**Kick-off: storage and feeder reel for 8 mm component tape**

Component packers need a 7 inch reel that stores small parts in carrier tape and pays the tape out to a pick-and-place machine. It is wound full on a keyed spindle, labelled, boxed, then hung on a fixed feeder arbor until it is empty. We plan 1,000,000 a year.

**It must fit (EIA-481)**
- Outside diameter 178 ±1 mm; width at most 14.4 mm over everything.
- Arbor hole 12.8 to 13.5 mm, lead-ins excepted, with three key slots 120° apart, at least 1.5 mm wide and reaching a circle of at least 20.2 mm.
- Tape wound on a diameter of at least 50 mm, between side walls 8.4 to 9.9 mm apart, edge rounding excepted.
- Tape 8 ±0.3 mm wide and up to 1.4 mm thick.

**It must do**
- Hold at least 18 m of tape 1 mm thick.
- Hold the tape's inner end without adhesive, and let it slide out by itself when the reel runs empty.
- Show the tape level from the front, on the feeder, over at least two thirds of the wound depth.
- Take two flat labels on the front, 100 × 50 mm and 100 × 40 mm, which packers can set straight by eye.
- Stand a tape pull of 10 N on a full reel, held by one key. Normal winding takes 1 to 3 N.
- Drain static: surface resistance under 10^9 ohms a square, in dry rooms too.
- Weigh at most 65 g empty, since freight is paid on it.

It lives in room air at 18 to 35 °C and 35 to 65% humidity.

**Cost and making**

The aim is 0.40 euro ex works. The maker is a plastics moulder with one press free for this job, 6,500 hours a year, and one operator a shift, who also boxes the reels.

**Design reasoning**

## What the tape and the key ask

The standard fixes the outside, the arbor hole and the limits of the tape channel. I am free to choose the drum, walls, hub and openings.

I stop winding 3 mm below the rim, so the last turn lies at 172 mm diameter. The worst load is 10 N there:

- Torque: 10 N × 86 mm = 860 N·mm.
- Force on one key slot, at a mean radius of 7.85 mm: 860 / 7.85 = 110 N.

The press hours allow 6,500 × 3,600 / 1,000,000 = 23 s a reel.

## One body or two, and other choices

| Question | Chosen | Alternative, and why it loses |
|---|---|---|
| Body | One moulding; side slides form the tape channel | Two halves need no slides, but they add a million joints a year to the work of the one operator, who already boxes the reels |
| Drum | 53 mm | 100 mm holds π(172² − 100²)/4 = 15.4 m of 1 mm tape, under the 18 m asked |
| Flanges | 1.45 mm at the drum, thinning to 0.9 mm | 1.45 mm throughout adds about 39,000 mm² × 0.33 mm × 1.1 g/cm³ = 14 g, which takes the 55 g reel over its 65 g limit |
| Tape level | A window in the front flange | A clear flange can't carry the carbon that drains static |
| Tape end | A plain slot in the drum | A barb holds better, but also holds when the reel runs empty |
| Resin | Polystyrene filled with carbon | Antistatic additive relies on moisture in the air; conductive polycarbonate costs more, for heat resistance that room storage doesn't use |

With the 53 mm drum the reel holds π(172² − 53²)/4 = 21,000 mm², or 21 m of tape 1 mm thick. The drum stays 3 mm above the standard's minimum.

## A channel that lets its slides out

Two slides, drawn apart sideways, form the channel. They need the flanges to open outward. At 0.5° the gap grows from 8.6 mm at the drum to 9.7 mm at the rim, inside the 9.9 mm limit. At 1° it would reach about 10.8 mm, so 0.5° it is.

This draft works along the radius. Near the seam between the slides the pull runs almost square to the radius, and the draft along it falls to nothing. Release then relies on the flanges giving a little.

R0.4 on the rim's edges leads the tape in. R0.3 at the flange roots leaves 8.0 mm of flat drum. Nominal tape lies flat on it; the widest tape touches the rounds.

## Catching the tape's end

Two slots, 3.0 mm wide at the front, cut the drum on opposite sides. Behind each, a sector of the hub is open right through, from the boss to the drum, so the operator can push the end in and see it. The bend over the slot's edge holds the first turn, and friction holds the rest.

The slots solve two moulding problems:

- They run out through both flanges, so steel drawn along the axis can form them without an undercut.
- The slides meet at the slots. With only one slot, the second seam would leave a flash line under the tape.

Each slot also reaches 0.15 mm beyond the drum's surface at the front. Without that, the root rounds would narrow its mouth to about 8.3 mm and leave the widest tape no clearance.

## From key to drum

The arbor hole is 13.0 mm at the front and widens to 13.2 mm at the rear, with a 0.3 mm lead-in. The key slots are 2.0 mm wide and reach a 20.4 mm circle at their narrow end. All hollows of the hub widen toward the rear at 0.5° a side, because they are formed from there.

A boss about 22 mm across surrounds the hole. Six ribs join it to the drum. Between the two openings the front flange continues inward as two webs, 1.45 mm thick. Pockets behind the webs and inside the boss avoid thick lumps, which would cool slowly and sink.

- Key slot: the flank is about 2.7 × 11 mm, so 110 N / 30 mm² = 3.7 MPa. The draft makes a straight key touch first at the front; on a quarter of the flank the pressure is 15 MPa.
- Webs at the boss: 860 / 11.2 = 77 N, over about 50 × 1.3 mm, gives 1.2 MPa in shear.

So the webs are lightly loaded and the boss is the place to watch. Beyond the end of the key slot that faces an opening, only 0.8 mm of wall remains near the rear, and less in the lead-in. The flanks that the key presses on are walls too, about 1.0 mm thick at the rear, with a pocket behind them. Their bending under the 110 N isn't worked out yet. It must be before release, with the key touching only at the front; if the stress nears HIPS's yield, about 20 MPa, the pockets must move back from the flanks.

The ribs are about 1.0 mm at the root, and 1.2 mm beside the openings. Against a 1.45 mm web that is thick enough to leave faint sink marks on the front. The thickness buys a stiffer hub, but the two middle ribs run under the labels; if a label doesn't lie flat there, those ribs must be thinned.

## Labels, window and saved resin

The front has one window, 24 mm wide before its edge is rounded, from radius 32 to 77 mm. It lies beside the hub, so the areas above and below stay whole for labels. Two raised lines, 40 mm long and 0.3 mm high, give the labels an edge to follow: one 14 mm above the centre, one 62 mm below.

The rear carries no labels, so it gets three larger windows. They save about 5,300 mm² × 1.15 mm = 6 cm³, or some 7 tonnes of resin a year.

Every window has 3° of draft and a rounded outer edge. The edges on the tape side stay square, because rounding them would need a bead on the slides, which then couldn't draw out.

## Material and process

| Piece | Material | Process | What it asks of the shape |
|---|---|---|---|
| Reel, 1 | Conductive HIPS, 18% carbon black, matt black | Injection moulding in a single-cavity tool with two side slides; sprue drilled out of the arbor hole | Draft on all hollows, even walls, hub pockets open to the rear, no undercuts in the windows or slots |

The front face is formed in the fixed half and takes a fine etched grain. The reel stays on the moving half, which holds the hub's cores, and is ejected from the rear. The boss's front face is sunk 0.15 mm, so a small burr from drilling stays below the label face.

At an estimated 20 s, a million reels take 5,600 press hours, so one cavity is enough if the mould trial confirms that cycle. The compound is bought ready mixed; there are no bought parts.

## From press to box

1. Close the mould and slides, inject, pack and cool.
2. Open the mould, draw the slides and eject the reel.
3. Drill out the sprue and let the reel cool flat.
4. Check hole, gap, wobble and resistance, then box.

## Check against the brief

| Target | Verdict |
|---|---|
| Diameter 178 ±1 mm | Met: 178 mm |
| Width at most 14.4 mm | Met: 11.8 mm over the label lines |
| Arbor hole 12.8 to 13.5 mm | Met: 13.0 to 13.2 mm |
| Three key slots, 1.5 mm wide, 20.2 mm circle | Met: 2.0 mm and 20.4 mm at the narrow end |
| Winding diameter at least 50 mm | Met: 53 mm |
| Gap 8.4 to 9.9 mm | Met as drawn: 8.6 to 9.7 mm; wobble to be tested |
| Tape 8.3 × 1.4 mm enters | Met: slot about 8.5 × 3.0 mm |
| End holds, then slides out | To be tested |
| 18 m of tape | Met: 21 m |
| Level seen over two thirds of the depth | Met: 45 of 59.5 mm |
| Two labels | Met for size: corners within 82 mm of the centre, rim at 89 mm; upper label starts 14.4 mm up, window ends at 12.8 mm. Setting by eye to be tried with packers |
| 10 N pull | Not shown: bending of the key slots' walls to be worked out. Then to be tested, at the boss's thin walls and the slotted drum |
| Under 10^9 ohms a square | To be tested; compound ordered to 10^5 at most |
| 65 g | Met: 55 g |
| 18 to 35 °C, 35 to 65% humidity | Met: HIPS softens far above this, near 90 °C, and carbon doesn't rely on moisture |
| 1,000,000 a year in 6,500 h | To be tested: 5,600 h at the estimated cycle; the operator's drilling, checking and boxing must be timed against 23 s a reel |
| 0.40 euro | Not costed: compound, press time, labour and tool must be priced before release; one piece, HIPS, thin flanges and rear windows serve it |

Weak spots that remain:

- The rim has only 0.2 mm of gap left for dished flanges. If trial reels pass 9.9 mm, the flanges must taper less.
- Square window edges could catch a damaged tape. Whether the buyer can live with that is still to be asked.
- The window shows no change over about the first 4.6 m of tape, π(86² − 77²) = 4,600 mm², and goes blind for about the last metre: π(32² − 26.5²) = 1,010 mm².

design.py (build123d, millimetres) builds the pieces and their assembly, and ends with product, the parts list, where each made piece names the folder of its shop programs. Its other words: bodies: what moves as one, the first standing still; order: each copy with the way it comes from, and how far; part_of: the larger machine; yearly: how many are made in a year; spec: the ratings, loads, sizes and flows of such a product.

FILE: design.py
from math import radians, sin, tan

from build123d import *


# Resin and surface. The carbon drains the tape's charge through the arbor hole
RESIN = "HIPS"
COMPOUND = "conductive HIPS, 18% carbon black, ready compounded"
SURFACE_OHMS = 1e5  # a square at most; ANSI/ESD S541 packaging stays under 1e11
GRAIN = "VDI 3400 no. 33"  # matt, on the front face

# Flanges and drum; the rear face lies on z = 0
REEL_D = 178  # EIA-481 size A
DRUM_D = 53  # EIA-481 size N, 50 at least
DRUM_WALL = 1.2
GAP = 8.6  # at the drum, EIA-481 size W1, 8.4 to 9.9
WALL = 1.45  # hub webs and flange roots
WIDTH = GAP + 2 * WALL  # EIA-481 size W2, 14.4 at most
RIM = 0.9  # the flanges thin toward the rim at 0.5 degrees, which frees the slides
RIM_ROUND = 0.4  # leads the tape in
DRUM_ROUND = 0.3  # at the flange roots; leaves 8 of flat drum for the tape
SLOT_W = 3  # takes the end of the tape
SLOT_PAST = 0.15  # beyond the drum at the front, so the slots stay open across the whole gap
DRAFT = 0.5  # all hollows of the hub widen toward the rear
FLARE = WIDTH * tan(radians(DRAFT))  # a side, over the whole width

# Hub
ARBOR_D = 13  # at the narrow end, EIA-481 size C, 12.8 to 13.5
LEAD_IN = 0.3  # for arbor and key, at the rear
KEYWAYS = 3
KEYWAY_PITCH = 360 / KEYWAYS
KEYWAY_W = 2  # at the narrow end, EIA-481 size B, 1.5 at least
KEYWAY_CIRCLE = 20.4  # at the narrow end, EIA-481 size D, 20.2 at least
BOSS_D = 22.4
BOSS_R, HUB_R = BOSS_D / 2, DRUM_D / 2 - DRUM_WALL  # the ribs run between these
BOSS_FACE_D = 22.8
BOSS_SUNK = 0.15  # depth
BOSS_WALL = 1.1  # round the boss's pockets
RIBS = 6  # behind the webs
RIB_PITCH = 360 / RIBS
RIB = 1.0  # root of the two middle ribs; the four beside the openings are 0.2 thicker
POCKET_CORNER, ROOT_ROUND = 0.7, 0.3
OPENINGS = 2
OPENING_INSET = 0.7  # from the radial line that a rib stands on
OPENING_CORNER = 0.3

# Windows and label lines
WINDOW_IN, WINDOW_OUT, REAR_WINDOW_OUT = 32, 77, 78  # radii
WINDOW_W = 24
WINDOW_CORNER = 4.5
WINDOW_ROUND = 0.8
WINDOW_DRAFT = 3
REAR_WINDOWS = 3
REAR_WINDOW_ANGLE, REAR_WINDOW_INSET = 55, 7
LINE_L, LINE_W = 40, 0.8
LINE_H = 0.3
BEVEL = 45  # flanks of the lines, edge of the boss's face, and lead-in
LINE_PLACES = [(0, 14), (-3, -62)]  # the lower line is set a little to the left

# Winding loads, in newtons
TAPE_PULL = 10  # at most
FULL_D = REEL_D - 6  # the last turn of tape
KEY_R = (ARBOR_D + KEYWAY_CIRCLE - KEYWAY_W) / 4  # middle of a keyway's flank
KEY_FORCE = round(TAPE_PULL * FULL_D / 2 / KEY_R)


def sector(inner, outer, angle, inset, corner):
    """A ring sector about +X, with its straight sides set in and its corners rounded."""
    spread = outer * tan(radians(angle / 2))
    with BuildSketch() as outline:
        Circle(outer)
        Circle(inner, mode=Mode.SUBTRACT)
        with Locations((inset / sin(radians(angle / 2)), 0)):
            Polygon((0, 0), (outer, -spread), (outer, spread), align=None, mode=Mode.INTERSECT)
        fillet(outline.vertices(), corner)
    return outline.sketch


def spool():
    """Both flanges on a solid drum."""
    rim_r, drum_r = REEL_D / 2, DRUM_D / 2
    with BuildPart() as blank:
        with BuildSketch(Plane.YZ) as half:
            Polygon((0, 0), (rim_r, 0), (rim_r, RIM), (drum_r, WALL), (drum_r, WIDTH - WALL),
                    (rim_r, WIDTH - RIM), (rim_r, WIDTH), (0, WIDTH), align=None)
            fillet(half.vertices().group_by(Axis.X)[1], DRUM_ROUND)
            fillet(half.vertices().group_by(Axis.X)[-1], RIM_ROUND)
        revolve(axis=Axis.Z)
    return blank.part


def arbor_hole():
    """The EIA-481 arbor hole and its keyways, at the rear face."""
    keyway_r = KEYWAY_CIRCLE / 2 + FLARE
    with BuildSketch() as outline:
        Circle(ARBOR_D / 2 + FLARE)
        with PolarLocations(keyway_r / 2, KEYWAYS):
            SlotOverall(keyway_r, KEYWAY_W + 2 * FLARE)
    return outline.sketch


def hub_holes():
    """What runs right through the hub: arbor hole, hub openings and tape slots."""
    opening = sector(BOSS_R - FLARE, HUB_R + FLARE, RIB_PITCH, OPENING_INSET - FLARE, OPENING_CORNER + FLARE)
    with BuildPart() as holes:
        with BuildSketch():
            add(arbor_hole())
            with PolarLocations(0, OPENINGS):
                add(opening)
            with PolarLocations(DRUM_D / 2 + SLOT_PAST + FLARE, OPENINGS):
                Rectangle(2 * DRUM_WALL, SLOT_W + 2 * FLARE, align=(Align.MAX, Align.CENTER))
        extrude(amount=WIDTH, taper=DRAFT)
    return holes.part


def make_reel():
    middle, front = Plane.XY.offset(WIDTH / 2), Plane.XY.offset(WIDTH)
    rear_window = sector(WINDOW_IN, REAR_WINDOW_OUT, REAR_WINDOW_ANGLE, REAR_WINDOW_INSET, WINDOW_CORNER)
    hub_pocket = sector(BOSS_R, HUB_R, RIB_PITCH, RIB / 2 - FLARE, POCKET_CORNER)
    boss_pocket = sector(ARBOR_D / 2 + BOSS_WALL, BOSS_R - BOSS_WALL, KEYWAY_PITCH,
                         KEYWAY_W / 2 + BOSS_WALL, POCKET_CORNER)

    with BuildPart() as reel:
        add(spool())  # the front face has a fine etched grain, drawn smooth

        # Front window, which shows how much tape is left
        with BuildSketch() as window:
            Circle(WINDOW_OUT)
            Circle(WINDOW_IN, mode=Mode.SUBTRACT)
            Rectangle(REEL_D / 2, WINDOW_W, align=(Align.MIN, Align.CENTER), mode=Mode.INTERSECT)
            fillet(window.vertices(), WINDOW_CORNER)
        cutter = extrude(amount=WALL, taper=WINDOW_DRAFT, mode=Mode.PRIVATE)
        mirror(cutter, middle, mode=Mode.SUBTRACT)

        # Rear windows, and a rounded outer edge on every window
        with BuildSketch():
            with PolarLocations(0, REAR_WINDOWS):
                add(rear_window)
        extrude(amount=WALL, taper=WINDOW_DRAFT, mode=Mode.SUBTRACT)
        mouths = [wire for face in reel.faces().filter_by(Plane.XY) for wire in face.inner_wires()]
        fillet([edge for wire in mouths for edge in wire.edges()], WINDOW_ROUND)

        # Holes of the hub, with a lead-in round the arbor hole and its keyways
        add(hub_holes(), mode=Mode.SUBTRACT)
        with BuildSketch():
            add(arbor_hole())
            offset(amount=LEAD_IN)
        extrude(amount=2 * LEAD_IN, taper=BEVEL, mode=Mode.SUBTRACT)

        # Pockets behind the webs and the boss leave the ribs and even walls
        with BuildSketch():
            for start in (RIB_PITCH, -RIB_PITCH):
                with PolarLocations(0, OPENINGS, start):
                    add(hub_pocket)
            with PolarLocations(0, KEYWAYS, KEYWAY_PITCH / 2):
                add(boss_pocket)
        extrude(amount=WIDTH - WALL, taper=DRAFT, mode=Mode.SUBTRACT)
        fillet(reel.edges(Select.LAST).group_by(Axis.Z)[-1], ROOT_ROUND)

        # Sunk face of the boss
        with BuildSketch(front):
            Circle(BOSS_FACE_D / 2)
        extrude(amount=-BOSS_SUNK, taper=BEVEL, mode=Mode.SUBTRACT)

        # Raised lines that place the labels
        with BuildSketch(front):
            with Locations(*LINE_PLACES):
                SlotOverall(LINE_L, LINE_W)
        extrude(amount=LINE_H, taper=BEVEL)
    return reel.part


if __name__ == "__main__":
    reel = make_reel()
    assembly = Compound(children=[
        Location((0, 0, 0)) * reel,  # Reel-1
    ])

product = {
    "name": "7 inch SMT component reel for 8 mm tape",
    "yearly": 1000000,
    "part_of": "tape feeder of a pick-and-place machine",
    "pieces": {
        "Reel": {"folder": "reel", "material": RESIN, "compound": COMPOUND,
                 "finish": "matt black plastic", "texture": GRAIN},
    },
    "bodies": {"reel": ["Reel-1"]},
    "order": [{"put": ["Reel-1"]}],
    "spec": {
        "size": [REEL_D, REEL_D, WIDTH + LINE_H],
        "grams": 55,
        "mates": [["Reel-1", "reel 178", [0, 0, 0], [0, 0, -1]]],
        "surface_ohms_max": SURFACE_OHMS,
        "range_c": [18, 35],  # in storage
        # The tape pulls on the drum; with the reel full, the drive key bears on one keyway
        "loads": [{"on": "Reel-1", "newtons": TAPE_PULL, "way": [1, 0, 0], "at": [0, DRUM_D / 2, WIDTH / 2]},
                  {"on": "Reel-1", "newtons": KEY_FORCE, "way": [0, 1, 0], "at": [KEY_R, KEYWAY_W / 2, WIDTH / 2]}],
    },
}
